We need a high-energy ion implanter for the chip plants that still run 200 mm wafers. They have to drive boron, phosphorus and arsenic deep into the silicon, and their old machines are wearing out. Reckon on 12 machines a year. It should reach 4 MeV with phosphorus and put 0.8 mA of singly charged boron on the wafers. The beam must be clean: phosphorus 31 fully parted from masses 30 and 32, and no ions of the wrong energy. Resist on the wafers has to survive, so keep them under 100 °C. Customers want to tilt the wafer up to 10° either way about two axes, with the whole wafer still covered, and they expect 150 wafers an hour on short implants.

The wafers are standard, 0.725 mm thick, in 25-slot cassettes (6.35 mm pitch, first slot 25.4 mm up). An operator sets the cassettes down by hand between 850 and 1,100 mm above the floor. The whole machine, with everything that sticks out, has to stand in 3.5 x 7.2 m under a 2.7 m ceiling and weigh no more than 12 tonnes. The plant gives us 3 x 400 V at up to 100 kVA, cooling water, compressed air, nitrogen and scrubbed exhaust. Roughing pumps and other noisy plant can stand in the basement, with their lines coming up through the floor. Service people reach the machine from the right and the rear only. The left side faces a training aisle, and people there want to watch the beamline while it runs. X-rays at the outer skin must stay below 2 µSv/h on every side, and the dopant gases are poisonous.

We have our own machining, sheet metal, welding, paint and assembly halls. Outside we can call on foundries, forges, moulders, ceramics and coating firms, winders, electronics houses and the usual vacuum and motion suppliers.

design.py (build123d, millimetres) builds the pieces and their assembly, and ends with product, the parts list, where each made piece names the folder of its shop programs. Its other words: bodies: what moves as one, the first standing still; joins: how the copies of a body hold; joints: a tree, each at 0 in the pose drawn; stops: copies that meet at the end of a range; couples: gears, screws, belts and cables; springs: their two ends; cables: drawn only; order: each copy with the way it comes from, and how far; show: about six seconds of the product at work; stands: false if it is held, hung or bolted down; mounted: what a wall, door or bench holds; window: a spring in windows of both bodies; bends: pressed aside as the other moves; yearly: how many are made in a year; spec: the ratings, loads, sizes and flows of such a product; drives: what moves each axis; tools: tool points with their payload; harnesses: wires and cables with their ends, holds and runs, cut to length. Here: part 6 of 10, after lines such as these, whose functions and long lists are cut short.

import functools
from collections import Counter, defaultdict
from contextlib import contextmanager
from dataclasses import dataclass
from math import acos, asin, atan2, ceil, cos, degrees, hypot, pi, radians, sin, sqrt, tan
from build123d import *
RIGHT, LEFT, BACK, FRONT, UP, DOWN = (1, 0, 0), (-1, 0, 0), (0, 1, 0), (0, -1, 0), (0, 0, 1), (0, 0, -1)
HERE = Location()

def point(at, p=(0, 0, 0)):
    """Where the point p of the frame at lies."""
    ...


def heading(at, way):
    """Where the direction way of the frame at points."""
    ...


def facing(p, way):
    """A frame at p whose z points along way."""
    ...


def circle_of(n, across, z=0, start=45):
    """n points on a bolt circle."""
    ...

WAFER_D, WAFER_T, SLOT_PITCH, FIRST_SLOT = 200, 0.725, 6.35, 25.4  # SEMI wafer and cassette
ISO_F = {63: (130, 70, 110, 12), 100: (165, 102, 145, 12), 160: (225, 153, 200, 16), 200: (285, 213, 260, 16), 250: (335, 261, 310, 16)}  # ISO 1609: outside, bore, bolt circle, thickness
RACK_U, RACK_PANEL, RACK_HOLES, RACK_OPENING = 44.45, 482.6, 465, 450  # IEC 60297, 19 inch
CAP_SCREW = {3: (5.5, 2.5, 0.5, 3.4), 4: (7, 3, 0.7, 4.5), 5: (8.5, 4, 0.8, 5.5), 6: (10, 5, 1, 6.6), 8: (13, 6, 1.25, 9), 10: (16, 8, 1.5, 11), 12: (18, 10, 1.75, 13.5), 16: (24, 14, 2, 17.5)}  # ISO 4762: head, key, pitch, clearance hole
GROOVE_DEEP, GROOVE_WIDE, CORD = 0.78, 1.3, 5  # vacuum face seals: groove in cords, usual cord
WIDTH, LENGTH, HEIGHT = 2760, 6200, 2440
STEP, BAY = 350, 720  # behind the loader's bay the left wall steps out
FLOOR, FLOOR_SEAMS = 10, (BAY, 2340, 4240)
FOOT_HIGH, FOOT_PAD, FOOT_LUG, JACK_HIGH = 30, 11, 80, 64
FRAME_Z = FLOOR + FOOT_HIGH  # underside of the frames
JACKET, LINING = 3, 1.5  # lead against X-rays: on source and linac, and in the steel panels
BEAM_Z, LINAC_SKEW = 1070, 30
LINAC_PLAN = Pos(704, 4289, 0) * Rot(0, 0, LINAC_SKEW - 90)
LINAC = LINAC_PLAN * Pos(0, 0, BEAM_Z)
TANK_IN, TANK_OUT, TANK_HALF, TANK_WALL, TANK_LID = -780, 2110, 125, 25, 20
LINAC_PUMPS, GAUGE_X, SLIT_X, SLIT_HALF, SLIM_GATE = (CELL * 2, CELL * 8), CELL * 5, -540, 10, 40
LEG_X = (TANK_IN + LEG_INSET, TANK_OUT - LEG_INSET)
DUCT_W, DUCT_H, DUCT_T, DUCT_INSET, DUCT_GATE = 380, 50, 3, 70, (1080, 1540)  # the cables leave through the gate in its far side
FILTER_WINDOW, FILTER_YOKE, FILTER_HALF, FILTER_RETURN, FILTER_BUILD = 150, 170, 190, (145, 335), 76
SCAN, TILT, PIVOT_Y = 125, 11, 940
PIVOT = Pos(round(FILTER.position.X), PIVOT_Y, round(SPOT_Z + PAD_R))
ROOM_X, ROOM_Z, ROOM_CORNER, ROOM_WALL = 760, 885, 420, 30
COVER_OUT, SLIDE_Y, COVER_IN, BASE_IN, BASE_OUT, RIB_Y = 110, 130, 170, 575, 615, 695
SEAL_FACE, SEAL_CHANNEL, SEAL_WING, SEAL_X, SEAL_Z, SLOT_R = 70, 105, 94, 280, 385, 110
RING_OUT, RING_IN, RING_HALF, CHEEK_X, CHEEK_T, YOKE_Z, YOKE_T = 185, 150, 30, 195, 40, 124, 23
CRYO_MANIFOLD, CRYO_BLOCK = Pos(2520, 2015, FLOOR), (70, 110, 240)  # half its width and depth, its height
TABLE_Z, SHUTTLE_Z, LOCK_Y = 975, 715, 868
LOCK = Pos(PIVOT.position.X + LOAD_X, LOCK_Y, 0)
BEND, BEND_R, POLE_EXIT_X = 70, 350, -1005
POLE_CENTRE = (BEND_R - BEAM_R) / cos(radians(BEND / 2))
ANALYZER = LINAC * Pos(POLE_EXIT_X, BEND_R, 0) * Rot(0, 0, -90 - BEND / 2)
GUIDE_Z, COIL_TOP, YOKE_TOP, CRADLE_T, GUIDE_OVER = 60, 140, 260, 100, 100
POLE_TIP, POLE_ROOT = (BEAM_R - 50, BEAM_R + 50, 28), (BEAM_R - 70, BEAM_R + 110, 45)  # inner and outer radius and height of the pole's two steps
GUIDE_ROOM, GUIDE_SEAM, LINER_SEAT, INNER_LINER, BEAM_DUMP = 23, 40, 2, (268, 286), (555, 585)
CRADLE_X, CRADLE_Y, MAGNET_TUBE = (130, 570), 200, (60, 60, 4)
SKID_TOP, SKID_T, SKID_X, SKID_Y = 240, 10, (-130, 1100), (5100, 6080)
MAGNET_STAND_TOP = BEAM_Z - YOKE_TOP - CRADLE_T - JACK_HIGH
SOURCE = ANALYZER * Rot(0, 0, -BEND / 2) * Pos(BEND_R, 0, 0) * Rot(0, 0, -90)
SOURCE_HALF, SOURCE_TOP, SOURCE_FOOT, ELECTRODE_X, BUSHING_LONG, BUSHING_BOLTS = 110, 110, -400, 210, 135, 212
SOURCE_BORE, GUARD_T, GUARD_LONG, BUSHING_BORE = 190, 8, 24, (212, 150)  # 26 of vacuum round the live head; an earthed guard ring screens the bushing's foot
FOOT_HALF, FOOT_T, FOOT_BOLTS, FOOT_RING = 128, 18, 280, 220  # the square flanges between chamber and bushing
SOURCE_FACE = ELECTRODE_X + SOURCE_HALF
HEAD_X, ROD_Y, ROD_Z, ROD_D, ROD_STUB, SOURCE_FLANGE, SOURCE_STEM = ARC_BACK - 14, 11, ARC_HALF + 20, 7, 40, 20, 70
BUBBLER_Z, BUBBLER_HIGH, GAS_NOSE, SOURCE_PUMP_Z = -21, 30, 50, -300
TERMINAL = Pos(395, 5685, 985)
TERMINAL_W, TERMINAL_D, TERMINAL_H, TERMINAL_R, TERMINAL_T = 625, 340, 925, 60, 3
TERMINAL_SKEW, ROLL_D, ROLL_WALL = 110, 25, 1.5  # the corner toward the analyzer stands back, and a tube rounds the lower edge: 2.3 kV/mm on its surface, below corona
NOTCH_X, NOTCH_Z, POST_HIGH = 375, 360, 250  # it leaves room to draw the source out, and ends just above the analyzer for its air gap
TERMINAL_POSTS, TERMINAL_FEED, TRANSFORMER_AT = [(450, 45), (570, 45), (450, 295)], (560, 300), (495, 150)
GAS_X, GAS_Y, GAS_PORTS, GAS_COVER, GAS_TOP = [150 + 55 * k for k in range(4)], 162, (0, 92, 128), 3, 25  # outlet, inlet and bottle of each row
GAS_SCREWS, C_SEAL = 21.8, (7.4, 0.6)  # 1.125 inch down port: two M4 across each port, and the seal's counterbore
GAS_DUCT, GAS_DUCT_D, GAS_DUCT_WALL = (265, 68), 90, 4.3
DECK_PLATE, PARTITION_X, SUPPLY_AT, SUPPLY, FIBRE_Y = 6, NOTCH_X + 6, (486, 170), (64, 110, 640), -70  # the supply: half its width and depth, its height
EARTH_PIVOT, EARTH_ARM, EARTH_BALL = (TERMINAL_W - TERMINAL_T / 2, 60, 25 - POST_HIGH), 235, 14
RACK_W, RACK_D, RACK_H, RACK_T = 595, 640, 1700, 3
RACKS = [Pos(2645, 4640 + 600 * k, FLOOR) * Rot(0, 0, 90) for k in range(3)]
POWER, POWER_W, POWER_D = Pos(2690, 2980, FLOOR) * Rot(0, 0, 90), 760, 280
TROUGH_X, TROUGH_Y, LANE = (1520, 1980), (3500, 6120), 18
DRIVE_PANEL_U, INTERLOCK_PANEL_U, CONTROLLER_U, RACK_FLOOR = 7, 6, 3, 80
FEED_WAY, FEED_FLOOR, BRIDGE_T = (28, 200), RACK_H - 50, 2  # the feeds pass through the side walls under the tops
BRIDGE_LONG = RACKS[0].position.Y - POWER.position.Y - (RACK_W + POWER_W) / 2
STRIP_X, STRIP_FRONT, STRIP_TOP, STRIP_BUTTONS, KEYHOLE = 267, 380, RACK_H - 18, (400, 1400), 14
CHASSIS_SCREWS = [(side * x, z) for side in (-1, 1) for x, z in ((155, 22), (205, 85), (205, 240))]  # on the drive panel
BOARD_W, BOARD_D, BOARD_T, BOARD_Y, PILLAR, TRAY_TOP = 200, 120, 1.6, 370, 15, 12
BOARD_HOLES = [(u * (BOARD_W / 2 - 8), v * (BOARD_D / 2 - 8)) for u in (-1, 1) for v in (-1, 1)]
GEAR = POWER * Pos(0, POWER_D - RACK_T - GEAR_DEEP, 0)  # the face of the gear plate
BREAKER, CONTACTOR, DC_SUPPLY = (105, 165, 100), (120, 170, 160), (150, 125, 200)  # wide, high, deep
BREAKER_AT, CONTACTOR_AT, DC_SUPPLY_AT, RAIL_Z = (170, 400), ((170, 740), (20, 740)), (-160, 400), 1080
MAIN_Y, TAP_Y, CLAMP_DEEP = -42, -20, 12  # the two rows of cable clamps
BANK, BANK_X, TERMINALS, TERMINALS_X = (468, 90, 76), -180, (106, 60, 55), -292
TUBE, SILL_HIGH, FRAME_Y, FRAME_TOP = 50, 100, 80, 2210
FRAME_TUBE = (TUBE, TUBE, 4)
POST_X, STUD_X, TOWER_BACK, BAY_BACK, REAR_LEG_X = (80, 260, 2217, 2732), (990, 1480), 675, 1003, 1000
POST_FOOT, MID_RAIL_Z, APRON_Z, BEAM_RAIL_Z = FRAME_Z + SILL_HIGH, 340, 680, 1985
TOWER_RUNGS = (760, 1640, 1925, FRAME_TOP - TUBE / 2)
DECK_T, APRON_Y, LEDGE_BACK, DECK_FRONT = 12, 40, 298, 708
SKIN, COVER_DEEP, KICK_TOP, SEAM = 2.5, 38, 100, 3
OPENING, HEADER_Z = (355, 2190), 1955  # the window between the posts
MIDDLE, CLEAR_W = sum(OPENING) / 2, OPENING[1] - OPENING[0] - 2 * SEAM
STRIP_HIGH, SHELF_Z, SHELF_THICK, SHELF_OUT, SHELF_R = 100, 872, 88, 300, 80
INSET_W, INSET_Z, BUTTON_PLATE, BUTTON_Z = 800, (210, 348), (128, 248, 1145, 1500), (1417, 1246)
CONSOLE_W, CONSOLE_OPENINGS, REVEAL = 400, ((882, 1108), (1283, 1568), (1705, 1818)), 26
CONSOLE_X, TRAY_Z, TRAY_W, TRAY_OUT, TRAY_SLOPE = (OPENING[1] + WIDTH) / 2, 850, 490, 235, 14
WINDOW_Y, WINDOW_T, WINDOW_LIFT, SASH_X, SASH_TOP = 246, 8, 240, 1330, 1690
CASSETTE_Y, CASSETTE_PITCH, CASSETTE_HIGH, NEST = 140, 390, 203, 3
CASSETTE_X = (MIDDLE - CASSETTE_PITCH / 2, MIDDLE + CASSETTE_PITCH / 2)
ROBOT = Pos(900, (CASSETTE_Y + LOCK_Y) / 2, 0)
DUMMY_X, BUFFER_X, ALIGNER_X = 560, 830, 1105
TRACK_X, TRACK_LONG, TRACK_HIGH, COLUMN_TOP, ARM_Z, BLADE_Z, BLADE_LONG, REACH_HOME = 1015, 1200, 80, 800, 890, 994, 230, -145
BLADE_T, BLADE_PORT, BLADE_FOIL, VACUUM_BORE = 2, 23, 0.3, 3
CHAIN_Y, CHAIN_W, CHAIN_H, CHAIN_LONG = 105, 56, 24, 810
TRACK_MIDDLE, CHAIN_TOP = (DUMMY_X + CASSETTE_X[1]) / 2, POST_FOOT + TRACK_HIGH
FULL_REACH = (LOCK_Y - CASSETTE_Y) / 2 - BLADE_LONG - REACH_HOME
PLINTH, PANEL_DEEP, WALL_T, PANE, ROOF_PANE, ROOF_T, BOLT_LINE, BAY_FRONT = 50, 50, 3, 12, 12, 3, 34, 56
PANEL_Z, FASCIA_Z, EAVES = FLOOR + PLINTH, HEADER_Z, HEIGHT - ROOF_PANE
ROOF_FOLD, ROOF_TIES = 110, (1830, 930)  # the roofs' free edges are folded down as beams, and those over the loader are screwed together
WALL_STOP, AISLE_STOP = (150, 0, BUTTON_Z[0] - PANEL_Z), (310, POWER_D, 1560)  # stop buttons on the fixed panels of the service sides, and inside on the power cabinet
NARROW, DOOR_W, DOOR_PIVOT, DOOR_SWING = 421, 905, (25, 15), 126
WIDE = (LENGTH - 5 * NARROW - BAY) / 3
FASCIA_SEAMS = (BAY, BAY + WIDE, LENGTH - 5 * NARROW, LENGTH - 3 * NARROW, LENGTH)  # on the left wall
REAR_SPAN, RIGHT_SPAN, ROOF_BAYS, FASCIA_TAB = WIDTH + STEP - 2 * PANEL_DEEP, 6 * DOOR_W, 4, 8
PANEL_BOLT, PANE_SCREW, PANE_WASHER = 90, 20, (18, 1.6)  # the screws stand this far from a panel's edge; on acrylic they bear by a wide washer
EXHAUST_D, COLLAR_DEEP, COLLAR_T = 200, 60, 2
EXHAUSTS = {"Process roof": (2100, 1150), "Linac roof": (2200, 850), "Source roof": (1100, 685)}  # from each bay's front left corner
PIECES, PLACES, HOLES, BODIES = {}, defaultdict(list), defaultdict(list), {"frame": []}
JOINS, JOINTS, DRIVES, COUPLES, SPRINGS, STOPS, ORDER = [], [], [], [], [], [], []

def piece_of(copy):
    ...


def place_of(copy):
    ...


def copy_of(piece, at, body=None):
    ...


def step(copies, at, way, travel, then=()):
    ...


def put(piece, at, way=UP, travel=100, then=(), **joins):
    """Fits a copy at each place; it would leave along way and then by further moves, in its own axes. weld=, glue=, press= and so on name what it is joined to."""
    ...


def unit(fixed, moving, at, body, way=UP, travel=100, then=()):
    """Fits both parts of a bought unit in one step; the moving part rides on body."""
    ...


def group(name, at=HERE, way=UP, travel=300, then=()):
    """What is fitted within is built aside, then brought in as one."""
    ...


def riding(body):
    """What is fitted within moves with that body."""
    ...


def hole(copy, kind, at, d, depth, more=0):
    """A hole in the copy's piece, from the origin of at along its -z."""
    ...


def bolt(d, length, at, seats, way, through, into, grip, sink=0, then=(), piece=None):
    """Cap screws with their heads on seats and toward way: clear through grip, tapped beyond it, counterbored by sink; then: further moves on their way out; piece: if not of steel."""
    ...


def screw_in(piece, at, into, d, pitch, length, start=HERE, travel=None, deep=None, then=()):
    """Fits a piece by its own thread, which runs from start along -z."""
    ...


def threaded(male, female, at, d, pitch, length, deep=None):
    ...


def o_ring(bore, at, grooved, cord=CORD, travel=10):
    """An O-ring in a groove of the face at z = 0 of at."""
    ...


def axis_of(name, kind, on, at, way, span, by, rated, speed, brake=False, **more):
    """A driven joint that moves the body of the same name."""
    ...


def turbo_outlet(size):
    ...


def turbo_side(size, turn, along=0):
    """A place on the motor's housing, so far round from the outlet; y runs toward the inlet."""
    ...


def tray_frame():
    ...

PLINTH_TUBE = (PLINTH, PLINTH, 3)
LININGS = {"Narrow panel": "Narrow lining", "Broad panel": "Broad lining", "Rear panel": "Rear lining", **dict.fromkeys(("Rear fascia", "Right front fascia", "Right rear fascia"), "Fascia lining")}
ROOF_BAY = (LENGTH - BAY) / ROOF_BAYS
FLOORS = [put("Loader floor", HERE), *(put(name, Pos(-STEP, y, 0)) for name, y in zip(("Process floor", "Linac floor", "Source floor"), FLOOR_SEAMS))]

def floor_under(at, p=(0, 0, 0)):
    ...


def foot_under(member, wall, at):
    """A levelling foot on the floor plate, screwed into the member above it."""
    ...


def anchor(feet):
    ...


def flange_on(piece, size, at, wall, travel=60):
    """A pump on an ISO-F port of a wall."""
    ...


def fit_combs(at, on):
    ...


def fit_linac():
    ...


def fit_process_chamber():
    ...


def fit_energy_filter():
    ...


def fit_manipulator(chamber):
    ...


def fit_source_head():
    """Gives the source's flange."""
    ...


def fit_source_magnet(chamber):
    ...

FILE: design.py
def fit_terminal(skid):
    transformer = put("Isolation transformer", TERMINAL * Pos(*TRANSFORMER_AT, SKID_TOP - TERMINAL.position.Z), RIGHT, 300)
    bolt(12, 20, place_of(transformer), [(s * 135, s * 220, 10) for s in (-1, 1)], UP, transformer, skid, 10)
    posts = [screw_in("Terminal insulator", TERMINAL * Pos(x, y, -POST_HIGH), transformer, 12, 1.75, 18) for x, y in TERMINAL_POSTS]
    switch = unit("Earthing switch", "Earthing arm", pivot := TERMINAL * Pos(*EARTH_PIVOT), "earthing", UP, 20)
    threaded(switch[0], transformer, pivot * Pos(28, 0, -25), 12, 1.75, 15)
    axis_of("earthing", "hinge", "frame", pivot, RIGHT, (0, round(degrees(asin((-EARTH_PIVOT[2] - ROLL_D - EARTH_BALL / 2) / EARTH_ARM)), 2)), switch, (1, 2), 180)
    foot = TERMINAL * Pos(*GAS_DUCT, -TERMINAL.position.Z)
    hole(FLOORS[3], "clear", foot * Pos(0, 0, FLOOR), GAS_DUCT_D + 0.2, FLOOR)
    hole(skid, "clear", foot * Pos(0, 0, SKID_TOP), GAS_DUCT_D + 0.2, SKID_T)
    duct = put("Gas box duct", foot, UP, SKID_TOP + 20, glue=[FLOORS[3], skid])
    screw_in("Flow switch", foot * facing((0, GAS_DUCT_D / 2, SKID_TOP + 60), BACK), duct, 12, 1, 8, travel=30, deep=GAS_DUCT_WALL + 2)
    with group("terminal", TERMINAL, UP, 400):
        deck = put("Terminal deck", TERMINAL)
        shell = put("Terminal shell", TERMINAL, UP, 400, weld=deck)
        put("Corona roll", TERMINAL, (-1, 0, -1), weld=shell)
        put("Gas box wall", TERMINAL, UP, 600, weld=[deck, shell])
        shelf = TERMINAL * Pos(0, 0, NOTCH_Z + DECK_PLATE)
        with group("gas box", TERMINAL, UP, 600):
            manifold = put("Gas manifold", shelf)
            cover = put("Manifold cover", shelf, DOWN, braze=manifold)
            for x in GAS_X:
                controller = put("Flow controller", shelf * Pos(x, GAS_Y + GAS_PORTS[1] / 2, GAS_TOP) * Rot(0, 0, 90))
                bolt(4, 30, place_of(controller), [(u * GAS_PORTS[1] / 2, v * GAS_SCREWS / 2, 25) for u in (-1, 1) for v in (-1, 1)], UP, controller, manifold, 25)
                screw_in("Gas bottle", shelf * Pos(x, GAS_Y + GAS_PORTS[2], GAS_TOP), manifold, 14, 1.5, 10, travel=20)
        bolt(6, 20, TERMINAL, [((a + b) / 2, GAS_Y + 60, NOTCH_Z) for a, b in (GAS_X[:2], GAS_X[2:])], DOWN, [deck, cover], manifold, DECK_PLATE + GAS_COVER)
        supply = put("Source supply", TERMINAL * Pos(*SUPPLY_AT, DECK_PLATE), UP, 900)
        bolt(6, 20, place_of(supply), [(s * 40, s * 80, -DECK_PLATE) for s in (-1, 1)], DOWN, deck, supply, DECK_PLATE)
    for post in posts:
        bolt(12, 20, place_of(post), [(0, 0, POST_HIGH + DECK_PLATE)], UP, deck, post, DECK_PLATE, then=[(0, 0, 900)])
    put("Terminal top", TERMINAL * Pos(0, 0, TERMINAL_H - TERMINAL_R), weld=shell)
    bolt(6, 12, TERMINAL, [(x, TERMINAL_D + 2, z) for x, z in ((97, 720), (SUPPLY_AT[0] - SUPPLY[0] - 20, 300))], BACK, put("Terminal hatch", TERMINAL, BACK), shell, 2)

def fit_injector():
    skid = put("Source skid", Pos(0, SKID_Y[0], FLOOR), BACK)
    bolt(12, 20, HERE, [(x, y, FLOOR + 10) for x in (SKID_X[0] - 45, SKID_X[1] + 45) for y in (SKID_Y[0] + 60, SKID_Y[1] - 60)], UP, skid, FLOORS[3], 10)
    half, foot = MAGNET_TUBE[0] / 2, ANALYZER * Pos(0, 0, SKID_TOP - BEAM_Z)
    xs, ys = (CRADLE_X[0] + half, CRADLE_X[1] - half), (half - CRADLE_Y, CRADLE_Y - half)
    with group("magnet stand", HERE, BACK):
        ties = put("Magnet tie", [foot * Pos(x, ys[0] + half, half) for x in xs])
        sills = [put("Magnet sill", foot * Pos(CRADLE_X[0], y, half), (0, y / abs(y), 0), weld=ties) for y in ys]
        legs = [leg for y, sill in zip(ys, sills) for leg in put("Magnet leg", [foot * Pos(x, y, 2 * half) for x in xs], weld=sill)]
        top = put("Magnet stand top", ANALYZER * Pos(0, 0, MAGNET_STAND_TOP - BEAM_Z), weld=legs)
        jacks = [screw_in("Levelling jack", place_of(top) * Pos(x, y, 0), top, 24, 3, 30, deep=20) for x in xs for y in ys]
        cradle = put("Magnet cradle", ANALYZER * Pos(0, 0, -YOKE_TOP))
        for jack in jacks:
            bolt(12, 45, place_of(jack), [(0, 0, JACK_HIGH + 15)], UP, cradle, jack, 15, CRADLE_T - 15)
    for y, sill in zip(ys, sills):
        bolt(12, 20, foot, [(sum(CRADLE_X) / 2, y, MAGNET_TUBE[2])], UP, sill, skid, MAGNET_TUBE[2], 2 * half - MAGNET_TUBE[2])
    inlet = LINAC * Pos(TANK_IN - SLIM_GATE, 0, 0) * Rot(0, -90, 0)
    with group("injector", LINAC, (-1, 0, 1), 100):
        guide = put("Analyzer guide", ANALYZER)
        flange = put("Beam flange", inlet, DOWN, weld=put("Entry tube", inlet, DOWN, weld=guide))
        chamber = put("Source chamber", SOURCE, RIGHT, weld=guide)
        put("Inner liner", ANALYZER)
        put("Beam dump", ANALYZER)
        put("Guide seal", ANALYZER * Pos(0, 0, GUIDE_SEAM - GROOVE_DEEP * CORD / 2))
        seats = [point(Rot(0, 0, side * turn), (r, 0, GUIDE_SEAM + 10)) for r, turn in ((245, 32), (618, 24)) for side in (-1, 1)]
        bolt(6, 20, ANALYZER, seats, UP, put("Guide lid", ANALYZER), guide, 10, GUIDE_Z - GUIDE_SEAM - 10)
        put("Source shield", SOURCE, UP, 300, glue=[chamber, guide])
        leg = None
        for k, at in enumerate((ANALYZER, ANALYZER * Rot(180, 0, 0))):
            with group(f"analyzer half {k + 1}", at, UP, 500):
                yoke = put("Analyzer yoke", at)
                coil = put("Analyzer coil", at, DOWN, 130, glue=yoke)
                put("Coil terminal", LINAC * Pos(POLE_EXIT_X + GUIDE_OVER - 8, 80, (-1) ** k * (GUIDE_Z + COIL_TOP) / 2), RIGHT, 20, glue=coil)
                leg = leg or put("Analyzer return", at, DOWN)
            bolt(16, 100, at, [(30, y, COIL_TOP + 70) for y in (-90, 90)], UP, yoke, leg, 70, YOKE_TOP - COIL_TOP - 70)
        fit_manipulator(chamber)
        flange_on("Source turbopump", 100, SOURCE * Pos(ELECTRODE_X, -SOURCE_HALF, SOURCE_PUMP_Z) * Rot(90, 0, -90), chamber, 30)
        screw_in("Lock valve", place_of("Source turbopump-1") * turbo_side(100, 90), "Source turbopump-1", 12, 1, 7)  # vents the source
        screw_in("Suppression feedthrough", SOURCE * facing((ELECTRODE_X, SOURCE_HALF, -180), BACK), chamber, 16, 1.5, 14, travel=45, deep=32)
        screw_in("Ion gauge", SOURCE * facing((SOURCE_FACE, 0, SOURCE_FOOT + 70), RIGHT), chamber, 24, 1.5, 16, deep=34)
        face = SOURCE * Pos(SOURCE_FACE, 0, 0) * Rot(0, 90, 0)
        o_ring(FOOT_RING, face, chamber, travel=GUARD_LONG + 10)
        with group("ion source", face):
            back = fit_source_head()
            o_ring(177, place_of(back) * Rot(180, 0, 0), back)
            bushing = put("Source bushing", face, DOWN, 220)
            bolt(8, 25, face, circle_of(4, BUSHING_BOLTS, BUSHING_LONG + 8, 0), UP, back, bushing, 8, SOURCE_FLANGE - 8)  # the threads are cast-in inserts
        bolt(8, 30, face, circle_of(4, FOOT_BOLTS, FOOT_T), UP, bushing, chamber, FOOT_T)
        fit_source_magnet(chamber)
    bolt(16, 100, ANALYZER, [(BEND_R, y, 25 - YOKE_TOP - CRADLE_T) for y in (-155, 155)], DOWN, cradle, yoke, CRADLE_T - 25, 25, then=[(0, 0, -100), (0, 420, 0), (1200, 0, 0)])
    for y in (-155, 155):
        hole(top, "clear", place_of(top) * Pos(BEND_R, y, 0), 30, 20)
    bolt(8, 25, inlet, circle_of(4, *ISO_F[63][2:]), UP, flange, "Source valve-1", ISO_F[63][3])
    fit_terminal(skid)


def fit_rack(name, at):
    """Gives its two sides."""
    with group(name, at, FRONT):
        top = put("Rack end", at * Pos(0, 0, RACK_H))
        sides = [put(f"Rack {side} side", at, DOWN, weld=top) for side in ("left", "right")]
    for s, side in zip((-1, 1), sides):
        bolt(8, 12, at, [(s * 250, RACK_D / 2 + s * (RACK_D / 2 - 60), RACK_T)], UP, side, floor_under(at), RACK_T)
    put("Power strip", at, UP, KEYHOLE, [(-120, 0, 0), (0, -RACK_D, 0)], rests=sides[1])
    return sides


def rack_screws(copy, rack, units, thick):
    for s, side in zip((-1, 1), rack):
        bolt(6, 12, place_of(copy), [(s * RACK_HOLES / 2, -thick, (units - 1) * RACK_U + 6)], FRONT, copy, side, thick)


def fit_racks():
    level = lambda at, u: at * Pos(0, 0, RACK_FLOOR + u * RACK_U)
    for k, at in enumerate(RACKS[:2]):
        rack = fit_rack(f"amplifier rack {k + 1}", at)
        for u in range(0, 35, 5):
            rack_screws(put("RF amplifier", level(at, u), FRONT, 600), rack, 5, 4)
    rack = fit_rack("control rack", RACKS[2])
    u = DRIVE_PANEL_U + INTERLOCK_PANEL_U
    for piece, units in (("Beamline controller", CONTROLLER_U), ("Magnet supply", 4), ("Magnet supply", 4), ("Lens supply", 4), ("Extraction supply", 4)):
        rack_screws(put(piece, level(RACKS[2], u), FRONT, 600), rack, units, 4)
        u += units
    lamp = lambda piece, d, x, z: screw_in(piece, at * Pos(x, -3, z) * Rot(90, 0, 0), panel, d, 1, 3, travel=40, deep=3)
    with group("drive chassis", at := level(RACKS[2], 0), FRONT, 500):
        panel = put("Drive panel", at)
        put("Bow handle", at * Pos(0, -3, 38) * Rot(0, 90, 0), FRONT, weld=panel)
        tray = put("Chassis tray", at, BACK)
        bolt(4, 8, at, [(x, -3, z) for x, z in CHASSIS_SCREWS], FRONT, panel, tray, 3)
        bolt(6, 12, at, [(x, 300, TRAY_TOP - 2) for x in (-160, 110)], DOWN, tray, put("Servo amplifier", at, UP, 250), 2)
        for spot in (("Green lamp", 16, 160, 85), ("Green lamp", 16, 160, 132), ("Fault lamp", 6, -80, 248)):
            lamp(*spot)
    rack_screws(panel, rack, DRIVE_PANEL_U, 3)
    with group("interlock chassis", at := level(RACKS[2], DRIVE_PANEL_U), FRONT, 500):
        panel = put("Interlock panel", at)
        tray = put("Chassis tray", at, BACK, weld=panel)
        put("Bow handle", [at * Pos(x, -3, 110) for x in (-187, 187)], FRONT, weld=panel)
        pillars = [screw_in("Board pillar", at * Pos(x, BOARD_Y + y, TRAY_TOP), tray, 4, 0.7, 5, deep=2) for x, y in BOARD_HOLES]
        board = put("Interlock board", at * Pos(0, BOARD_Y, TRAY_TOP + PILLAR), UP, 250)
        for pillar in pillars:
            bolt(4, 8, place_of(pillar), [(0, 0, PILLAR + BOARD_T)], UP, board, pillar, BOARD_T)
        for spot in (("Green lamp", 16, 0, 218), ("Fault lamp", 6, 0, 168), ("Override switch", 16, -82, 188)):
            lamp(*spot)
    rack_screws(panel, rack, INTERLOCK_PANEL_U, 3)


def fit_power_cabinet():
    floor, on_plate = floor_under(POWER), lambda x, z: GEAR * Pos(x, 0, z)
    hole(floor, "clear", inlet := GEAR * Pos(BREAKER_AT[0] + 30, MAIN_Y - 20, 0), 75, FLOOR)
    put("Mains hub", inlet, UP, 15, press=floor)
    screw_in("Earth stud", GEAR * Pos(320, -140, 0), floor, 8, 1.25, 8, deep=FLOOR)
    with group("power cabinet", POWER, UP, 60, [(0, -400, 0)]):
        shell = put("Power cabinet", POWER)
        panel = put("Gear plate", GEAR, FRONT, 400, weld=shell)
        put("Power cabinet end", POWER * Pos(0, 0, RACK_H), weld=shell)
        stop_button(POWER * Pos(*AISLE_STOP) * Rot(0, 0, 180) * Rot(90, 0, 0), shell, RACK_T)
    bolt(8, 12, POWER, [(x, POWER_D - 50, RACK_T) for x in (-300, 70)], UP, shell, floor, RACK_T)
    bridge = put("Cable bridge", at := RACKS[0] * Pos(-RACK_W / 2 - BRIDGE_LONG, 0, FEED_FLOOR))
    for x, way, wall in ((BRIDGE_T, RIGHT, shell), (BRIDGE_LONG - BRIDGE_T, LEFT, "Rack left side-1")):
        bolt(6, 12, at, [(x, sum(FEED_WAY) / 2, -25)], way, bridge, wall, BRIDGE_T)
    screw_in("Earth stud", on_plate(300, 260) * Rot(90, 0, 0), panel, 8, 1.25, 8, deep=3)
    for piece, size, (x, z) in (("Main breaker", BREAKER, BREAKER_AT), *(("Contactor", CONTACTOR, at) for at in CONTACTOR_AT), ("Control supply", DC_SUPPLY, DC_SUPPLY_AT)):
        bolt(6, 20, GEAR, [(x, -8, z + s * (size[1] / 2 + 10)) for s in (-1, 1)], FRONT, put(piece, on_plate(x, z), FRONT, 300), panel, 8)
    rail = put("Hat rail", on_plate(0, RAIL_Z), FRONT, 300)
    bolt(6, 12, place_of(rail), [(x, -1, 0) for x in (-302, 302)], FRONT, rail, panel, 1)
    for piece, x in (("Breaker bank", BANK_X), ("Terminal row", TERMINALS_X)):
        put(piece, on_plate(x, RAIL_Z), FRONT, 300, snap=rail)


def close_power_cabinet():
    cover = put("Power cover", POWER, FRONT)
    bolt(6, 12, POWER, [(s * (POWER_W / 2 - 24), -1.5, z) for s in (-1, 1) for z in (250, RACK_H - 250)], FRONT, cover, "Power cabinet-1", 1.5)


def fit_services():
    trough = put("Cable trough", at := Pos(TROUGH_X[1], TROUGH_Y[0], FLOOR) * Rot(0, 0, 90), UP, 20, [(2700, 0, 0)])
    for x in (100, TROUGH_Y[1] - TROUGH_Y[0] - 100):
        bolt(6, 12, at, [(x, 22, DUCT_T)], UP, trough, floor_under(at, (x, 0, 0)), DUCT_T, then=[(0, 0, 60), (0, -900, 0)] if x == 100 else ())
    outlet = (place_of("Source turbopump-1") * turbo_outlet(100)).position
    hole("Source skid-1", "clear", Pos(outlet.X, outlet.Y, SKID_TOP), 80, SKID_T)
    for at, out in ((Pos(outlet.X, outlet.Y, 0), [(-100, 0, 0), (0, 700, 0)]), *((LINAC_PLAN * Pos(x + 400, 410, 0), [(0, 140, 0)]) for x in LINAC_PUMPS)):  # each turbopump's foreline can be shut
        screw_in("Roughing valve", at * Pos(0, 0, FLOOR), floor_under(at), 48, 1.5, FLOOR, travel=70, deep=FLOOR, then=out)
    for at in (Pos(PIVOT.position.X, PIVOT_Y + 380, FLOOR), LOCK * Pos(180, -40, FLOOR)):
        screw_in("Foreline port", at, floor_under(at), 48, 1.5, FLOOR, travel=80, deep=FLOOR, then=[(0, 20, 0)])
    screw_in("Cryo manifold", CRYO_MANIFOLD, floor_under(CRYO_MANIFOLD), 60, 1.5, FLOOR, deep=FLOOR)
    for y in (440, 540):
        screw_in("Water port", at := LINAC_PLAN * Pos(LEG_X[0] + 40, y, FLOOR), floor_under(at), 27, 1.5, FLOOR, deep=FLOOR)
    for at, lift in ((Pos(2300, 3600, FLOOR), 15), (LOCK * Pos(195, -118, FLOOR) * Rot(0, 0, 90), 15), (Pos(1330, 4640, FLOOR) * Rot(0, 0, 90), 70)):  # air, and nitrogen for the lock and the beamline
        screw_in("Gas regulator", at, floor_under(at), 20, 1.5, FLOOR, travel=lift, deep=FLOOR, then=[(0, -200, 0)])


def fit_loader_frame():
    """Gives the members that carry something."""
    half, deck_z = TUBE / 2, TABLE_Z - DECK_T - TUBE / 2
    with group("loader frame", HERE, FRONT, 1100):
        sill = put("Front sill", Pos(POST_X[0] - half, FRAME_Y, FRAME_Z + SILL_HIGH / 2))
        sides = put("Side sill", [Pos(POST_X[1], FRAME_Y + half, FRAME_Z + SILL_HIGH / 2)], BACK, weld=sill)
        sides += put("Tower sill", [Pos(x, FRAME_Y + half, FRAME_Z + SILL_HIGH / 2) for x in POST_X[2:]], BACK, weld=sill)
        posts = [put("Loader post", Pos(x, FRAME_Y, POST_FOOT), weld=sill) for x in POST_X]
        rear = [put("Bay post", Pos(POST_X[1], BAY_BACK, POST_FOOT), weld=sides[0]), *(put("Loader post", Pos(x, TOWER_BACK, POST_FOOT), weld=side) for x, side in zip(POST_X[2:], sides[1:]))]
        put("Short rung", [Pos(POST_X[0] + half, FRAME_Y, z) for z in (APRON_Z, 1070, TOWER_RUNGS[-1])], FRONT, weld=posts[:2])
        put("Tower rung", [Pos(POST_X[2] + half, FRAME_Y, z) for z in TOWER_RUNGS], FRONT, weld=posts[2:])
        put("Tower rung", Pos(POST_X[2] + half, TOWER_BACK, TOWER_RUNGS[-1]), BACK, weld=rear[1:])
        tops = [put("Tower rail", Pos(x, FRAME_Y + half, z), weld=pair) for x, z, pair in zip(POST_X[2:], (BEAM_RAIL_Z, TOWER_RUNGS[-1]), zip(posts[2:], rear[1:]))]
        rails = put("Front rail", [Pos(POST_X[1] + half, FRAME_Y, z) for z in (MID_RAIL_Z, APRON_Z + half, BEAM_RAIL_Z)], FRONT, weld=posts[1:3])
        screw_in("Safety scanner", Pos(MIDDLE, FRAME_Y - half, BEAM_RAIL_Z) * Rot(90, 0, 0), rails[2], 12, 1.75, 8, deep=FRAME_TUBE[2])
        put("Upper stud", [Pos(x, FRAME_Y, MID_RAIL_Z + half) for x in STUD_X], FRONT, weld=rails[:2])
        put("Lower stud", [Pos(x, FRAME_Y, POST_FOOT) for x in (580, 1860)], FRONT, weld=[sill, rails[0]])
        put("Frame web", Pos(0, FRAME_Y + half, 0), BACK, weld=[posts[1], *rails[:2]])
        beam = put("Track beam", Pos(POST_X[1] + half, ROBOT.position.Y, POST_FOOT - half), weld=sides[:2])
        left = put("Side rail", [Pos(POST_X[1], FRAME_Y + half, z) for z in (deck_z, BEAM_RAIL_Z)], LEFT, weld=[posts[1], rear[0]])
        backs = [put("Rear rail", Pos(POST_X[1] + half, BAY_BACK, z), BACK, weld=on) for z, on in ((FRAME_Z + half, sides[0]), (deck_z, rear[0]))]
        rear.append(put("Rear leg", Pos(REAR_LEG_X, BAY_BACK, FRAME_Z), BACK, weld=backs))
        feet = [foot_under(sides[0], 4, Pos(POST_X[1], y, 0)) for y in (160, 900)] + [foot_under(backs[0], 4, Pos(REAR_LEG_X - 90, BAY_BACK, 0) * Rot(0, 0, -90))]
        feet += [foot_under(sides[1], 4, Pos(POST_X[2], y, 0)) for y in (160, 600)]
    anchor(feet)
    return posts, rear, tops[0], beam, left, backs[1]


def fit_robot(beam):
    at, x = Pos(TRACK_X, ROBOT.position.Y, POST_FOOT), ROBOT.position.X
    track = [copy_of("Robot track", at), copy_of("Track slider", ROBOT * Pos(0, 0, POST_FOOT), "robot track")]
    step(track, at, UP, 900)
    bolt(8, 25, at, [(s * (TRACK_LONG / 2 - 11), 0, 20) for s in (-1, 1)], UP, track[0], beam, 20, TRACK_HIGH - 30)
    foot, arm_at = ROBOT * Pos(0, 0, POST_FOOT + TRACK_HIGH), ROBOT * Pos(0, 0, ARM_Z) * Rot(0, 0, -90)
    chain = put("Energy chain", Pos(TRACK_MIDDLE, ROBOT.position.Y + CHAIN_Y, FLOOR), UP, 1100)
    bolt(6, 12, place_of(chain), [(25, s * (CHAIN_W / 2 - 7), 4) for s in (-1, 1)], UP, chain, FLOORS[0], 4)
    with riding("robot track"):
        column = unit("Robot column", "Robot ram", foot, "robot lift", UP, 800)
        bolt(8, 25, foot, [(u, v, 16) for u in (-92, 92) for v in (-50, 50)], UP, column[0], track[1], 16)
    with riding("robot lift"):
        table = unit("Turn stator", "Turn rotor", arm_at * Pos(0, 0, -60), "robot turn")
        bolt(5, 25, place_of(table[0]), circle_of(3, 66, 15), UP, table[0], column[1], 15, 33)
    with riding("robot turn"):
        arm = put("Robot arm", arm_at)
        bolt(5, 16, arm_at, circle_of(3, 28, 8), UP, arm, table[1], 8, 7)
        reach = [copy_of("Reach module", arm_at * Pos(0, 0, 15)), copy_of("Reach slider", arm_at * Pos(REACH_HOME, 0, 15), "robot reach")]
        step(reach, arm_at, UP, 100)
        bolt(5, 25, place_of(reach[0]), [(u, 24, 15) for u in (-80, 160)], UP, reach[0], arm, 15, 20)
    with riding("robot reach"):
        post = put("Blade post", arm_at * Pos(REACH_HOME, 0, 60))
        bolt(5, 25, place_of(post), [(0, v, 17) for v in (-26, 26)], UP, post, reach[1], 17, BLADE_Z - ARM_Z - 79)
        with group("blade", at := arm_at * Pos(REACH_HOME, 0, BLADE_Z - ARM_Z), UP, 100):
            blade = put("Robot blade", at)
            put("Blade foil", at, DOWN, glue=blade)
        bolt(4, 8, at, [(u, 0, 0) for u in (-16, 8)], UP, blade, post, BLADE_T)
    axis_of("robot track", "slide", "frame", foot * Pos(0, 0, -15), RIGHT, (DUMMY_X - x, CASSETTE_X[1] - x), track, (340, 1000), 500)
    axis_of("robot lift", "slide", "robot track", foot, UP, (-3, 167), column, (340, 1000), 200, True)
    axis_of("robot turn", "hinge", "robot lift", arm_at, UP, (-10, 190), table, (6, 18), 240)
    axis_of("robot reach", "slide", "robot turn", place_of(reach[1]) * Pos(0, 0, 30), RIGHT, (0, FULL_REACH), reach, (30, 90), 500, after={"robot track": CASSETTE_X[0] - x, "window": WINDOW_LIFT})


def fit_front_covers():
    """Gives the kick rail that carries them."""
    kick = put("Kick rail", Pos(0, FRAME_Y - TUBE, (FLOOR + KICK_TOP) / 2))
    with group("left post", HERE, FRONT):
        covers = [put("Left post cover", Pos(0, 0, KICK_TOP))]
        panel = put("Button plate", HERE, BACK, weld=covers)
        stop, start = (Pos(sum(BUTTON_PLATE[:2]) / 2, SKIN, z) * Rot(90, 0, 0) for z in BUTTON_Z)
        put("Stop collar", stop)
        for name, at in (("Stop button", stop), ("Start button", start)):
            screw_in(name, at, panel, 22, 1, SKIN, travel=40, deep=SKIN)
    with group("console", HERE, FRONT):
        covers.append(put("Console cover", Pos(OPENING[1], 0, KICK_TOP)))
        tray = put("Keyboard tray", Pos(CONSOLE_X, 0, TRAY_Z - 8), FRONT)
        bolt(4, 8, place_of(tray), [(x, SKIN, 19) for x in (-200, 200)], BACK, covers[1], tray, SKIN)
        keys = put("Keyboard", place_of(tray) * tray_frame() * Pos(0, 0, 3))
        bolt(4, 8, place_of(keys), [(x, -170, -3) for x in (-150, 150)], DOWN, tray, keys, 3)
    with group("lower cover", HERE, FRONT):
        covers.append(put("Lower cover", Pos(OPENING[0] + SEAM, 0, KICK_TOP)))
        insets = [Pos(MIDDLE + s * (INSET_W / 2 + 10), 0, 0) for s in (-1, 1)]
        put("Inset panel", insets, BACK, weld=covers[2])
        put("Inset frame", insets, FRONT, weld=covers[2])
    for cover, xs in zip(covers, ((150, 320), (2290, 2660), (700, 1700))):
        bolt(6, 12, HERE, [(x, 24, KICK_TOP + SKIN) for x in xs], UP, cover, kick, SKIN, then=[(0, 200, 0)])
    header = put("Header", Pos(OPENING[0], 0, HEADER_Z), FRONT)
    for cover, x, way in zip(covers, (OPENING[0] + SKIN, OPENING[1] - SKIN), (RIGHT, LEFT)):
        bolt(6, 12, HERE, [(x, 27, z) for z in (HEADER_Z + 90, HEIGHT - 90)], way, header, cover, SKIN, then=[(0, 200, 0)])
    return kick


def fit_loader():
    posts, rear, tower_rail, beam, left, back = fit_loader_frame()
    half, table = TUBE / 2, Pos(0, 0, TABLE_Z)
    with group("apron and shelf", HERE, FRONT):
        apron = put("Apron", Pos(0, APRON_Y, 0))
        bolt(6, 20, HERE, [(MIDDLE + x, APRON_Y + 15, TABLE_Z - STRIP_HIGH / 2) for x in (-700, 700)], BACK, apron, put("Name strip", Pos(MIDDLE, 0, TABLE_Z), FRONT), 15)
        with group("shelf", HERE, FRONT):
            shelf = put("Shelf top", Pos(MIDDLE, 0, SHELF_Z))
            put("Shelf rim", Pos(MIDDLE, 0, SHELF_Z), FRONT, 360, weld=shelf)
        bolt(6, 20, HERE, [(MIDDLE + x, APRON_Y + 15, SHELF_Z - 25) for x in (-800, 0, 800)], BACK, apron, shelf, 15)
    for x, post in zip(POST_X[1:3], posts[1:3]):
        bolt(8, 12, HERE, [(x, APRON_Y + 8, z) for z in (APRON_Z + 70, SHELF_Z - 30)], FRONT, apron, post, 7, 8)
    fit_robot(beam)
    with group("ledge", HERE, UP, 60):
        ledge = put("Cassette ledge", table)
        for x in CASSETTE_X:
            screw_in("Cassette sensor", table * facing((x, CASSETTE_Y, -DECK_T), DOWN), ledge, 12, 1, 8, deep=DECK_T)
    bolt(6, 20, table, [(MIDDLE + x, APRON_Y + 7.5, -6) for x in (-800, 0, 800)], UP, ledge, apron, 6, 6)
    with group("rear deck", HERE, UP, 70, [(0, -80, 0), (-1800, 0, 0)]):
        deck = put("Rear deck", table)
        fit_combs(table * Pos(BUFFER_X, LOCK_Y, 0), deck)
        aligner = unit("Aligner", "Aligner chuck", table * Pos(ALIGNER_X, LOCK_Y, 0), "aligner")
        bolt(6, 20, place_of(aligner[0]), [(x, 0, -DECK_T) for x in (-35, 35)], DOWN, deck, aligner[0], DECK_T)
        put("Dummy cassette", Pos(DUMMY_X, LOCK_Y, TABLE_Z - NEST) * Rot(0, 0, 180), rests=deck)
    bolt(6, 12, table, [(POST_X[1], DECK_FRONT + 30, -6)], UP, deck, left[0], 6, 6)
    bolt(6, 12, table, [(x, BAY_BACK, -6) for x in (400, 900)], UP, deck, back, 6, 6)
    axis_of("aligner", "hinge", "frame", place_of(aligner[0]), UP, None, aligner, (0.3, 0.5), 360)
    loaded, empty = (Pos(x, CASSETTE_Y, TABLE_Z - NEST) for x in CASSETTE_X)
    with group("loaded cassette", HERE, UP, 30):
        carrier = put("Wafer cassette", loaded, rests=ledge)
        put("Wafer", loaded * Pos(0, 0, FIRST_SLOT - 0.85), BACK, 200, rests=carrier)
    put("Wafer cassette", empty, UP, 30, rests=ledge)
    guides = put("Window guide", [table * Pos(MIDDLE, WINDOW_Y + WINDOW_T / 2, 0) * Rot(0, 0, turn) * Pos(-CLEAR_W / 2, 0, 0) for turn in (0, 180)])
    for guide in guides:
        bolt(6, 30, place_of(guide), [(6, 0, -DECK_T)], DOWN, ledge, guide, DECK_T)
    sash = unit("Sash cylinder", "Sash carriage", table * Pos(SASH_X, WINDOW_Y + WINDOW_T, 0), "window")
    bolt(6, 30, place_of(sash[0]), [(x, 25, -DECK_T) for x in (-14, 14)], DOWN, ledge, sash[0], DECK_T)
    with riding("window"):
        window = put("Window", table * Pos(MIDDLE, WINDOW_Y, 0), UP, 1250)
        bolt(5, 16, place_of(sash[0]), [(0, -WINDOW_T, z) for z in (300, 360)], FRONT, window, sash[1], WINDOW_T)
    axis_of("window", "slide", "frame", place_of(sash[0]) * Pos(0, 16, 330), UP, (0, WINDOW_LIFT), sash, (400, 480), 200, True)
    pane = put("Side pane", Pos(POST_X[1] + half, 0, 0), BACK, 1000)
    cheek = put("Tower cheek", Pos(POST_X[2] - half, 0, 0), FRONT, 620)
    wall = put("Clean wall", HERE, UP, 1500)
    for y, post in ((FRAME_Y, posts[1]), (BAY_BACK, rear[0])):
        bolt(6, 12, HERE, [(POST_X[1] + half + 6, y, 1500)], RIGHT, pane, post, 6)
    bolt(6, 12, HERE, [(POST_X[2] - half - 2, FRAME_Y, z) for z in (1150, 1750)], LEFT, cheek, posts[2], 2)
    pane = put("Rear pane", Pos(0, BAY_BACK + half, 0), UP, 1500)
    for x, post in ((POST_X[1], rear[0]), (REAR_LEG_X - 12, rear[3])):
        bolt(6, 12, HERE, [(x, BAY_BACK + half + 6, 1500)], BACK, pane, post, 6)
    bolt(6, 12, HERE, [(REAR_LEG_X + 12, BAY_BACK + half + 2, z) for z in (1150, 1850)], BACK, wall, rear[3], 2)
    bolt(6, 12, HERE, [(POST_X[2] - half - 2, TOWER_BACK, z) for z in (1150, 1850)], LEFT, wall, rear[1], 2)
    with group("clean ceiling", HERE, UP, 500):
        ceiling = put("Clean ceiling", Pos(0, 0, BEAM_RAIL_Z + half))
        fan = put("Filter fan", Pos(937.5, 587.5, BEAM_RAIL_Z + half + 5))
        bolt(6, 20, place_of(fan), [(s * 572, s * 272, -5) for s in (-1, 1)], DOWN, ceiling, fan, 5)
    bolt(6, 12, place_of(ceiling), [(POST_X[1], y, 5) for y in (320, 900)], UP, ceiling, left[1], 5)
    bolt(6, 12, place_of(ceiling), [(POST_X[2], 450, 5)], UP, ceiling, tower_rail, 5)
    for name, z in (("Machine controller", POST_FOOT + 30), *zip(("Operator computer", "Touch screen", "Beam scope"), (z0 for z0, _ in CONSOLE_OPENINGS))):
        box = put(name, Pos(CONSOLE_X, FRAME_Y - half, z), FRONT, 800)
        for x, post in zip(POST_X[2:], posts[2:]):
            bolt(6, 12, HERE, [(x, FRAME_Y - half - 3, z + 100)], FRONT, box, post, 3)
    with group("front covers", HERE, FRONT, 400):
        kick = fit_front_covers()
    bolt(8, 12, HERE, [(x, FRAME_Y - half - 4, FRAME_Z + 20) for x in (170, WIDTH - 170)], FRONT, kick, "Front sill-1", 4, TUBE - 4, then=[(0, -400, 0)])


def panel_screw(at, seat, through, into, t, then=()):
    """An M6 screw along the z of at, through a flange of thickness t."""
    if t > WALL_T:
        bolt(6, PANE_SCREW, at, [seat], UP, through, into, t, then=then, piece="Pane screw")
    else:
        bolt(6, 12, at, [seat], UP, through, into, t, then=then)


def stop_button(at, sheet, t):
    put("Stop collar", at)
    screw_in("Stop button", at, sheet, 22, 1, SKIN, travel=40, deep=t)


def lined(piece, at, way):
    """Fits a panel or fascia; one of steel gets its lead on the bench, and a broad or rear panel its stop button too."""
    if piece not in LININGS:
        return put(piece, at, way)
    with group(f"{piece.lower()} {len(PLACES[piece]) + 1}", at, way, 100):
        panel = put(piece, at)
        lead = put(LININGS[piece], at, BACK, glue=panel)
        if piece in ("Broad panel", "Rear panel"):
            hole(lead, "clear", at * facing(WALL_STOP, FRONT), 23, WALL_T + LINING)
            stop_button(at * Pos(*WALL_STOP) * Rot(90, 0, 0), panel, WALL_T)
    return panel


def fit_wall(at, plinth, panels, fascias=(), reach=(0, 0, HEIGHT)):
    """Stands panels (piece, width, thickness) side by side and ties them by fascias (piece, length, thickness); gives (copy, from, to) of what is on top.

    A panel is screwed at two opposite corners, so that its flanges can't turn between plinth and fascia.
    """
    run, standing, tops, inside = 0, [], [], {PANE: (0, 27, 0), WALL_T: (0, 23, 0)}
    for piece, w, t in panels:
        here = at * Pos(run + SEAM / 2, 0, PANEL_Z)
        if piece == "Service door":
            name, pivot = f"door {len(PLACES[piece]) + 1}", here * Pos(*DOOR_PIVOT, 0)
            hole(plinth, "clear", pivot, 8, PLINTH_TUBE[2])
            put("Door pivot", pivot, UP, 10, press=plinth)
            with group(name), riding(name):
                panel = put(piece, here * Pos(0, 0, 3))
                put("Broad lining", here, BACK, glue=panel)
                screw_in("Door knob", here * facing((w - 70, 0, 1000), FRONT), panel, 16, 1, t, travel=20, deep=t)
            hole(panel, "clear", pivot * Pos(0, 0, 3 + t), 10.2, t)
            JOINTS.append({"name": name, "type": "hinge", "on": "frame", "moves": name, "at": point(pivot), "axis": DOWN, "range": [0, DOOR_SWING], "holds_by": "hand"})
        else:
            panel = lined(piece, here, FRONT)
            panel_screw(here, (PANEL_BOLT, BOLT_LINE, t), panel, plinth, t, [inside[t], reach])
        standing.append((panel, run, run + w))
        run += w
    run = 0
    for piece, long, t in fascias:
        band = lined(piece, at * Pos(run + SEAM / 2, 0, FASCIA_Z), UP)
        for panel, a, b in standing:
            if not run < (a + b) / 2 < run + long:
                continue
            if piece_of(panel) == "Service door":
                pin = at * Pos(a + SEAM / 2 + DOOR_PIVOT[0], DOOR_PIVOT[1], FASCIA_Z + t)
                bolt(6, 20, pin, [(0, 0, 0)], UP, [], band, 0, then=[(0, 45, 0), (0, 0, 600)])
                hole(panel, "clear", pin * Pos(0, 0, -t - 3), 6.2, t)
                screw_in("Door interlock", at * Pos(b - 70, BOLT_LINE - 5, FASCIA_Z + t), band, 18, 1, t, deep=t, then=[(0, 40, 0), (0, 0, 600)])
            else:
                panel_screw(at, (b - SEAM / 2 - PANEL_BOLT, BOLT_LINE, FASCIA_Z + t), band, panel, t, [inside[t], (0, 0, HEIGHT)])
        tops.append((band, run, run + long))
        run += long
    return tops or standing

def fit_enclosure():
    half, z = PLINTH / 2, FLOOR + PLINTH / 2
    left = put("Side plinth", Pos(half - STEP, BAY, z), LEFT)
    right = put("Side plinth", Pos(WIDTH - half, BAY, z), RIGHT)
    rear = put("Rear plinth", Pos(PLINTH - STEP, LENGTH - half, z), BACK)
    corner = put("Step plinth", Pos(PLINTH - STEP, BAY + half, z))
    bay = put("Bay plinth", Pos(half, BAY_FRONT, z), LEFT)
    for plinth, spots in (*((side, ((0, 200), (0, 5300))) for side in (left, right)), (rear, ((100, 0), (2900, 0))), (corner, ((60, 0), (290, 0))), (bay, ((0, 200), (0, 600)))):
        for spot in spots:
            bolt(8, 12, place_of(plinth), [(*spot, 3 - half)], UP, plinth, floor_under(place_of(plinth), (*spot, 0)), 3, PLINTH - 3)
    put("Wall post", Pos(WIDTH - half, BAY + half, PANEL_Z), weld=right)
    tower = put("Tower side", Pos(WIDTH, 0, 0), RIGHT)
    for y, post in ((FRAME_Y, "Loader post-4"), (TOWER_BACK, "Loader post-6")):
        bolt(6, 12, HERE, [(WIDTH, y, h) for h in (400, 2000)], RIGHT, tower, post, 3)
    narrow, broad, door = ("Narrow panel", NARROW, WALL_T), ("Broad panel", DOOR_W, WALL_T), ("Service door", DOOR_W, WALL_T)
    spans = [b - a for a, b in zip(FASCIA_SEAMS, FASCIA_SEAMS[1:])][::-1]
    lefts = fit_wall(Pos(-STEP, LENGTH, 0) * Rot(0, 0, -90), left, [narrow] * 2 + [("Narrow pane", NARROW, PANE)] * 3 + [("Wide pane", WIDE, PANE)] * 3,
                     zip(("Corner fascia", "Source clear fascia", "Middle clear fascia", "Front clear fascia"), spans, (WALL_T, PANE, PANE, PANE)))
    rights = fit_wall(Pos(WIDTH, LENGTH - RIGHT_SPAN, 0) * Rot(0, 0, 90), right, [broad, broad, door, broad, door, door], [(f"Right {end} fascia", RIGHT_SPAN / 2, WALL_T) for end in ("front", "rear")], (LENGTH, 0, 0))
    back = fit_wall(Pos(WIDTH - PANEL_DEEP, LENGTH, 0) * Rot(0, 0, 180), rear, [("Rear panel", 2 * NARROW, WALL_T)] * 2 + [door, narrow], [("Rear fascia", REAR_SPAN, WALL_T)])[0][0]
    for x, band in ((BOLT_LINE - STEP, lefts[0][0]), (WIDTH - BOLT_LINE, rights[-1][0])):
        bolt(6, 12, HERE, [(x, LENGTH, z) for z in (FASCIA_Z + 40, EAVES - 40)], BACK, back, band, WALL_T)
    front = fit_wall(Pos(PANEL_DEEP - STEP, BAY, 0), corner, [("Step pane", STEP, PANE)])[0][0]
    side = fit_wall(Pos(0, BAY, 0) * Rot(0, 0, -90), bay, [("Bay pane", BAY - BAY_FRONT, PANE)])[0][0]
    roof = put("Loader roof", Pos(0, BAY_FRONT - 1, EAVES))
    for x, y, wall in ((BOLT_LINE, BAY_FRONT + PANEL_BOLT, side), (WIDTH - BOLT_LINE, BAY - PANEL_BOLT, tower)):
        panel_screw(HERE, (x, y, EAVES + ROOF_T), roof, wall, ROOF_T)
    for k, piece in enumerate(("Process roof", *["Linac roof"] * (ROOF_BAYS - 2), "Source roof")):
        at, y = Pos(-STEP, BAY + k * ROOF_BAY, EAVES), BAY + (k + 0.4) * ROOF_BAY
        with group(f"roof bay {k + 1}"):
            roof = put(piece, at)
            collar = put("Exhaust collar", at * Pos(*EXHAUSTS[piece], 0), DOWN)
            bolt(5, 16, place_of(collar), circle_of(3, EXHAUST_D + 44, ROOF_PANE, 30), UP, roof, collar, ROOF_PANE)
        if piece == "Process roof":
            for x in ROOF_TIES:
                bolt(6, PANE_SCREW, HERE, [(x, BAY + ROOF_PANE, EAVES - ROOF_FOLD / 2)], BACK, roof, "Loader roof-1", ROOF_PANE, then=[(800 - x, 0, 0), (0, 50, 0)], piece="Pane screw")
        for x, tops, run in ((BOLT_LINE - STEP, lefts, LENGTH - y), (WIDTH - BOLT_LINE, rights, y - LENGTH + RIGHT_SPAN)):
            panel_screw(HERE, (x, y, HEIGHT), roof, next(band for band, a, b in tops if a < run < b), ROOF_PANE)
    panel_screw(HERE, (PANEL_DEEP - PANEL_BOLT, BAY + BOLT_LINE, HEIGHT), "Process roof-1", front, ROOF_PANE)


def lifting_points():
    """Tapped holes for ISO 3266 eye bolts, in the heavy pieces that have no opening for a sling and no thread that serves."""
    top, ridge, inset = ROOM_Z + ROOM_WALL, TANK_HALF - TANK_WALL / 2, 130
    plates = zip(FLOORS, (WIDTH, *[WIDTH + STEP] * 3), (0, *FLOOR_SEAMS), (*FLOOR_SEAMS, LENGTH))
    for copy, d, spots in (*((floor, 12, [(x, y, FLOOR) for x in (inset, w - inset) for y in (2 * inset, b - a - 2 * inset)]) for floor, w, a, b in plates),
                           ("Chamber base-1", 16, [(x, (BASE_IN + BASE_OUT) / 2, top) for x in (-SEAL_X, SEAL_X)]),
                           ("Chamber cover-1", 16, [(x, (COVER_OUT + COVER_IN) / 2, top) for x in (-SEAL_X, SEAL_X)]),
                           ("Seal plate-1", 8, [(side * (CHEEK_X + 8), SEAL_WING - 4, SEAL_Z) for side in (-1, 1)]),
                           ("Linac chamber-1", 12, [(x, ridge, TANK_HALF) for x in (TANK_IN + TANK_WALL, TANK_OUT - TANK_WALL)]),
                           ("Filter yoke-1", 16, [(0, 70, FILTER_WINDOW + FILTER_YOKE)]),
                           ("Analyzer yoke-1", 16, [(POLE_CENTRE + POLE_TIP[0], 0, YOKE_TOP)]),
                           ("Source chamber-1", 10, [(GUIDE_OVER + 60, side * (SOURCE_HALF - 25), SOURCE_TOP) for side in (-1, 1)]),
                           ("Isolation transformer-1", 12, [(side * 135, side * 165, TERMINAL.position.Z - POST_HIGH - SKID_TOP) for side in (-1, 1)])):
        for p in spots:
            hole(copy, "tap", place_of(copy) * Pos(*p), d, 2.25 * d, CAP_SCREW[d][2])
            if shield := {"Linac chamber-1": "Linac shield-1", "Source chamber-1": "Source shield-1"}.get(copy):
                hole(shield, "clear", place_of(copy) * Pos(*p) * Pos(0, 0, JACKET), 2 * d, JACKET)


fit_process_chamber()
fit_energy_filter()
fit_linac()
fit_injector()
fit_services()
fit_racks()
fit_power_cabinet()
fit_loader()
close_power_cabinet()
fit_enclosure()
lifting_points()


# ======== Cables and hoses ========
# A line is followed from its load to its source: an end, then holds and the points that the fitter leads it through, then an end.
# Lines that pass the same two holds are tied into one run.

HARNESSES, SOCKETS_USED = [], Counter()
PLUGS = {"M8": (8, 7, 30), "M12": (12, 9, 40), "M17": (17, 10, 52), "M23": (23, 12, 64), "BNC": (10, 8, 28), "LC": (7, 10, 34)}  # socket across and deep, plug's length
SINGLE_POLE = {"amps": 125, "mm2": 35}  # a twist-lock power plug of the M23's size
WELLS = {90: (28, 250), 20: (28, 100), 5: (10, 40)}  # by kV: bore and depth of the insulated well in which a high-voltage cable's moulded end lies
CORE_COLOURS = ("brown", "blue", "black", "white", "green", "yellow", "grey", "pink", "red")


def cable(kind, d, amps=0, cores="", signals=""):
    loads = [(net, amps) for net in cores.split()] + [(net, 0.05) for net in signals.split()]
    wired = [[net, str(k), str(k), "green-yellow" if net == "PE" else colour, load] for k, ((net, load), colour) in enumerate(zip(loads, CORE_COLOURS), 1)]
    return {"kind": kind, "d": d, **({"cores": wired} if wired else {"amps": amps} if amps else {})}


def wire(net, size, d, amps):
    return {"net": net, "size": size, "d": d, "amps": amps}


RF_COAX = cable("coax RG-213", 10.3, 7.7)
TUNER_CABLE = cable("8x0.25 screened cable", 6.8, 1, "M+ M-", "+5V 0V A+ A- B+ B-")
PUMP_CABLE = cable("4x1.5 screened cable", 8.5, 8.5, "+48V 0V", "DATA+ DATA-")
GAUGE_CABLE = cable("4x0.25 screened cable", 5.3, 0.7, "+24V 0V", "SIG+ SIG-")
STEPPER_CABLE = cable("4x0.25 screened robot cable", 5.3, 1.2, "A+ A- B+ B-")
SERVO_CABLE, SMALL_SERVO_CABLE = (cable(kind, d, amps, "U V W", "PE BRAKE+ BRAKE- DATA+ DATA-") for kind, d, amps in (("8x1.5 screened robot cable", 11.3, 9), ("8x0.5 screened robot cable", 8.1, 2)))
REED_CABLE, VALVE_CABLE = cable("3x0.25 cable", 4.2, 0.1, "+24V OPEN SHUT"), cable("2x0.25 cable", 4, 0.8, "COIL 0V")
TERMINAL_MAINS = cable("3x2.5 cable", 8.5, 13, "L N DECK")
WATER_HOSE, AIR_HOSE = cable("PU hose 8x6 white", 8), cable("PU hose 6x4 blue", 6)
FEED_HOSE, FORELINE = cable("braided PVC hose 28x22 white", 28), cable("stainless bellows hose KF40 grey", 45)
VACUUM_HOSE, GAS_HOSE = cable("PU hose 4 mm yellow", 4), cable("PU hose 8x6 blue", 8)
DOPANT_HOSE = cable("corrugated 316L hose 8x5 grey", 8)  # welded to the manifold; a face-seal nut and nickel gasket couple it to the source
HELIUM_HOSE, ROUGHING_HOSE, COLD_HEAD_CABLE = cable("braided stainless helium hose 20x13 grey", 20), cable("stainless bellows hose KF25 grey", 30), cable("9x0.75 screened cable", 10, 1, "U V W PURGE ROUGH 0V", "PE DIODE+ DIODE-")
NETWORK, LAMP_CABLE, SENSOR_CABLE = cable("Cat6 green", 6), cable("2x0.25 cable", 4, 0.02, "LAMP 0V"), cable("3x0.25 cable", 4.2, 0.05, "+24V SIGNAL 0V")
LIGHT_MAINS = cable("3x1 cable", 6.3, 1.5, "L N", "PE")


@dataclass(eq=False)
class Node:
    """An end, which the cable leaves along way, or a hold, which it passes along way; off: away from the face that a mount sticks on."""
    entry: dict
    at: Vector
    way: Vector
    off: Vector = None


def spot(at, *p):
    return Vector(*point(at, p))


def end(copy, by, p, out, at=None, **more):
    at = at or place_of(copy)
    way, long = Vector(*heading(at, out)), PLUGS.get(by.split()[0], (0,))[-1]
    return Node({"on": copy, "by": by, "at": point(at, p), "out": heading(at, out), **more}, spot(at, *p) + way * long, way)


def socket(copy, by, p, out, **more):
    """An end on a bought unit, which gets the socket for it."""
    across, deep, _ = PLUGS.get(by.split()[0], (8, 6, 0))
    hole(copy, "groove", place_of(copy) * facing(p, out), across, deep, across - 3)
    return end(copy, by, p, out, keyed="numbered sleeve", **more)
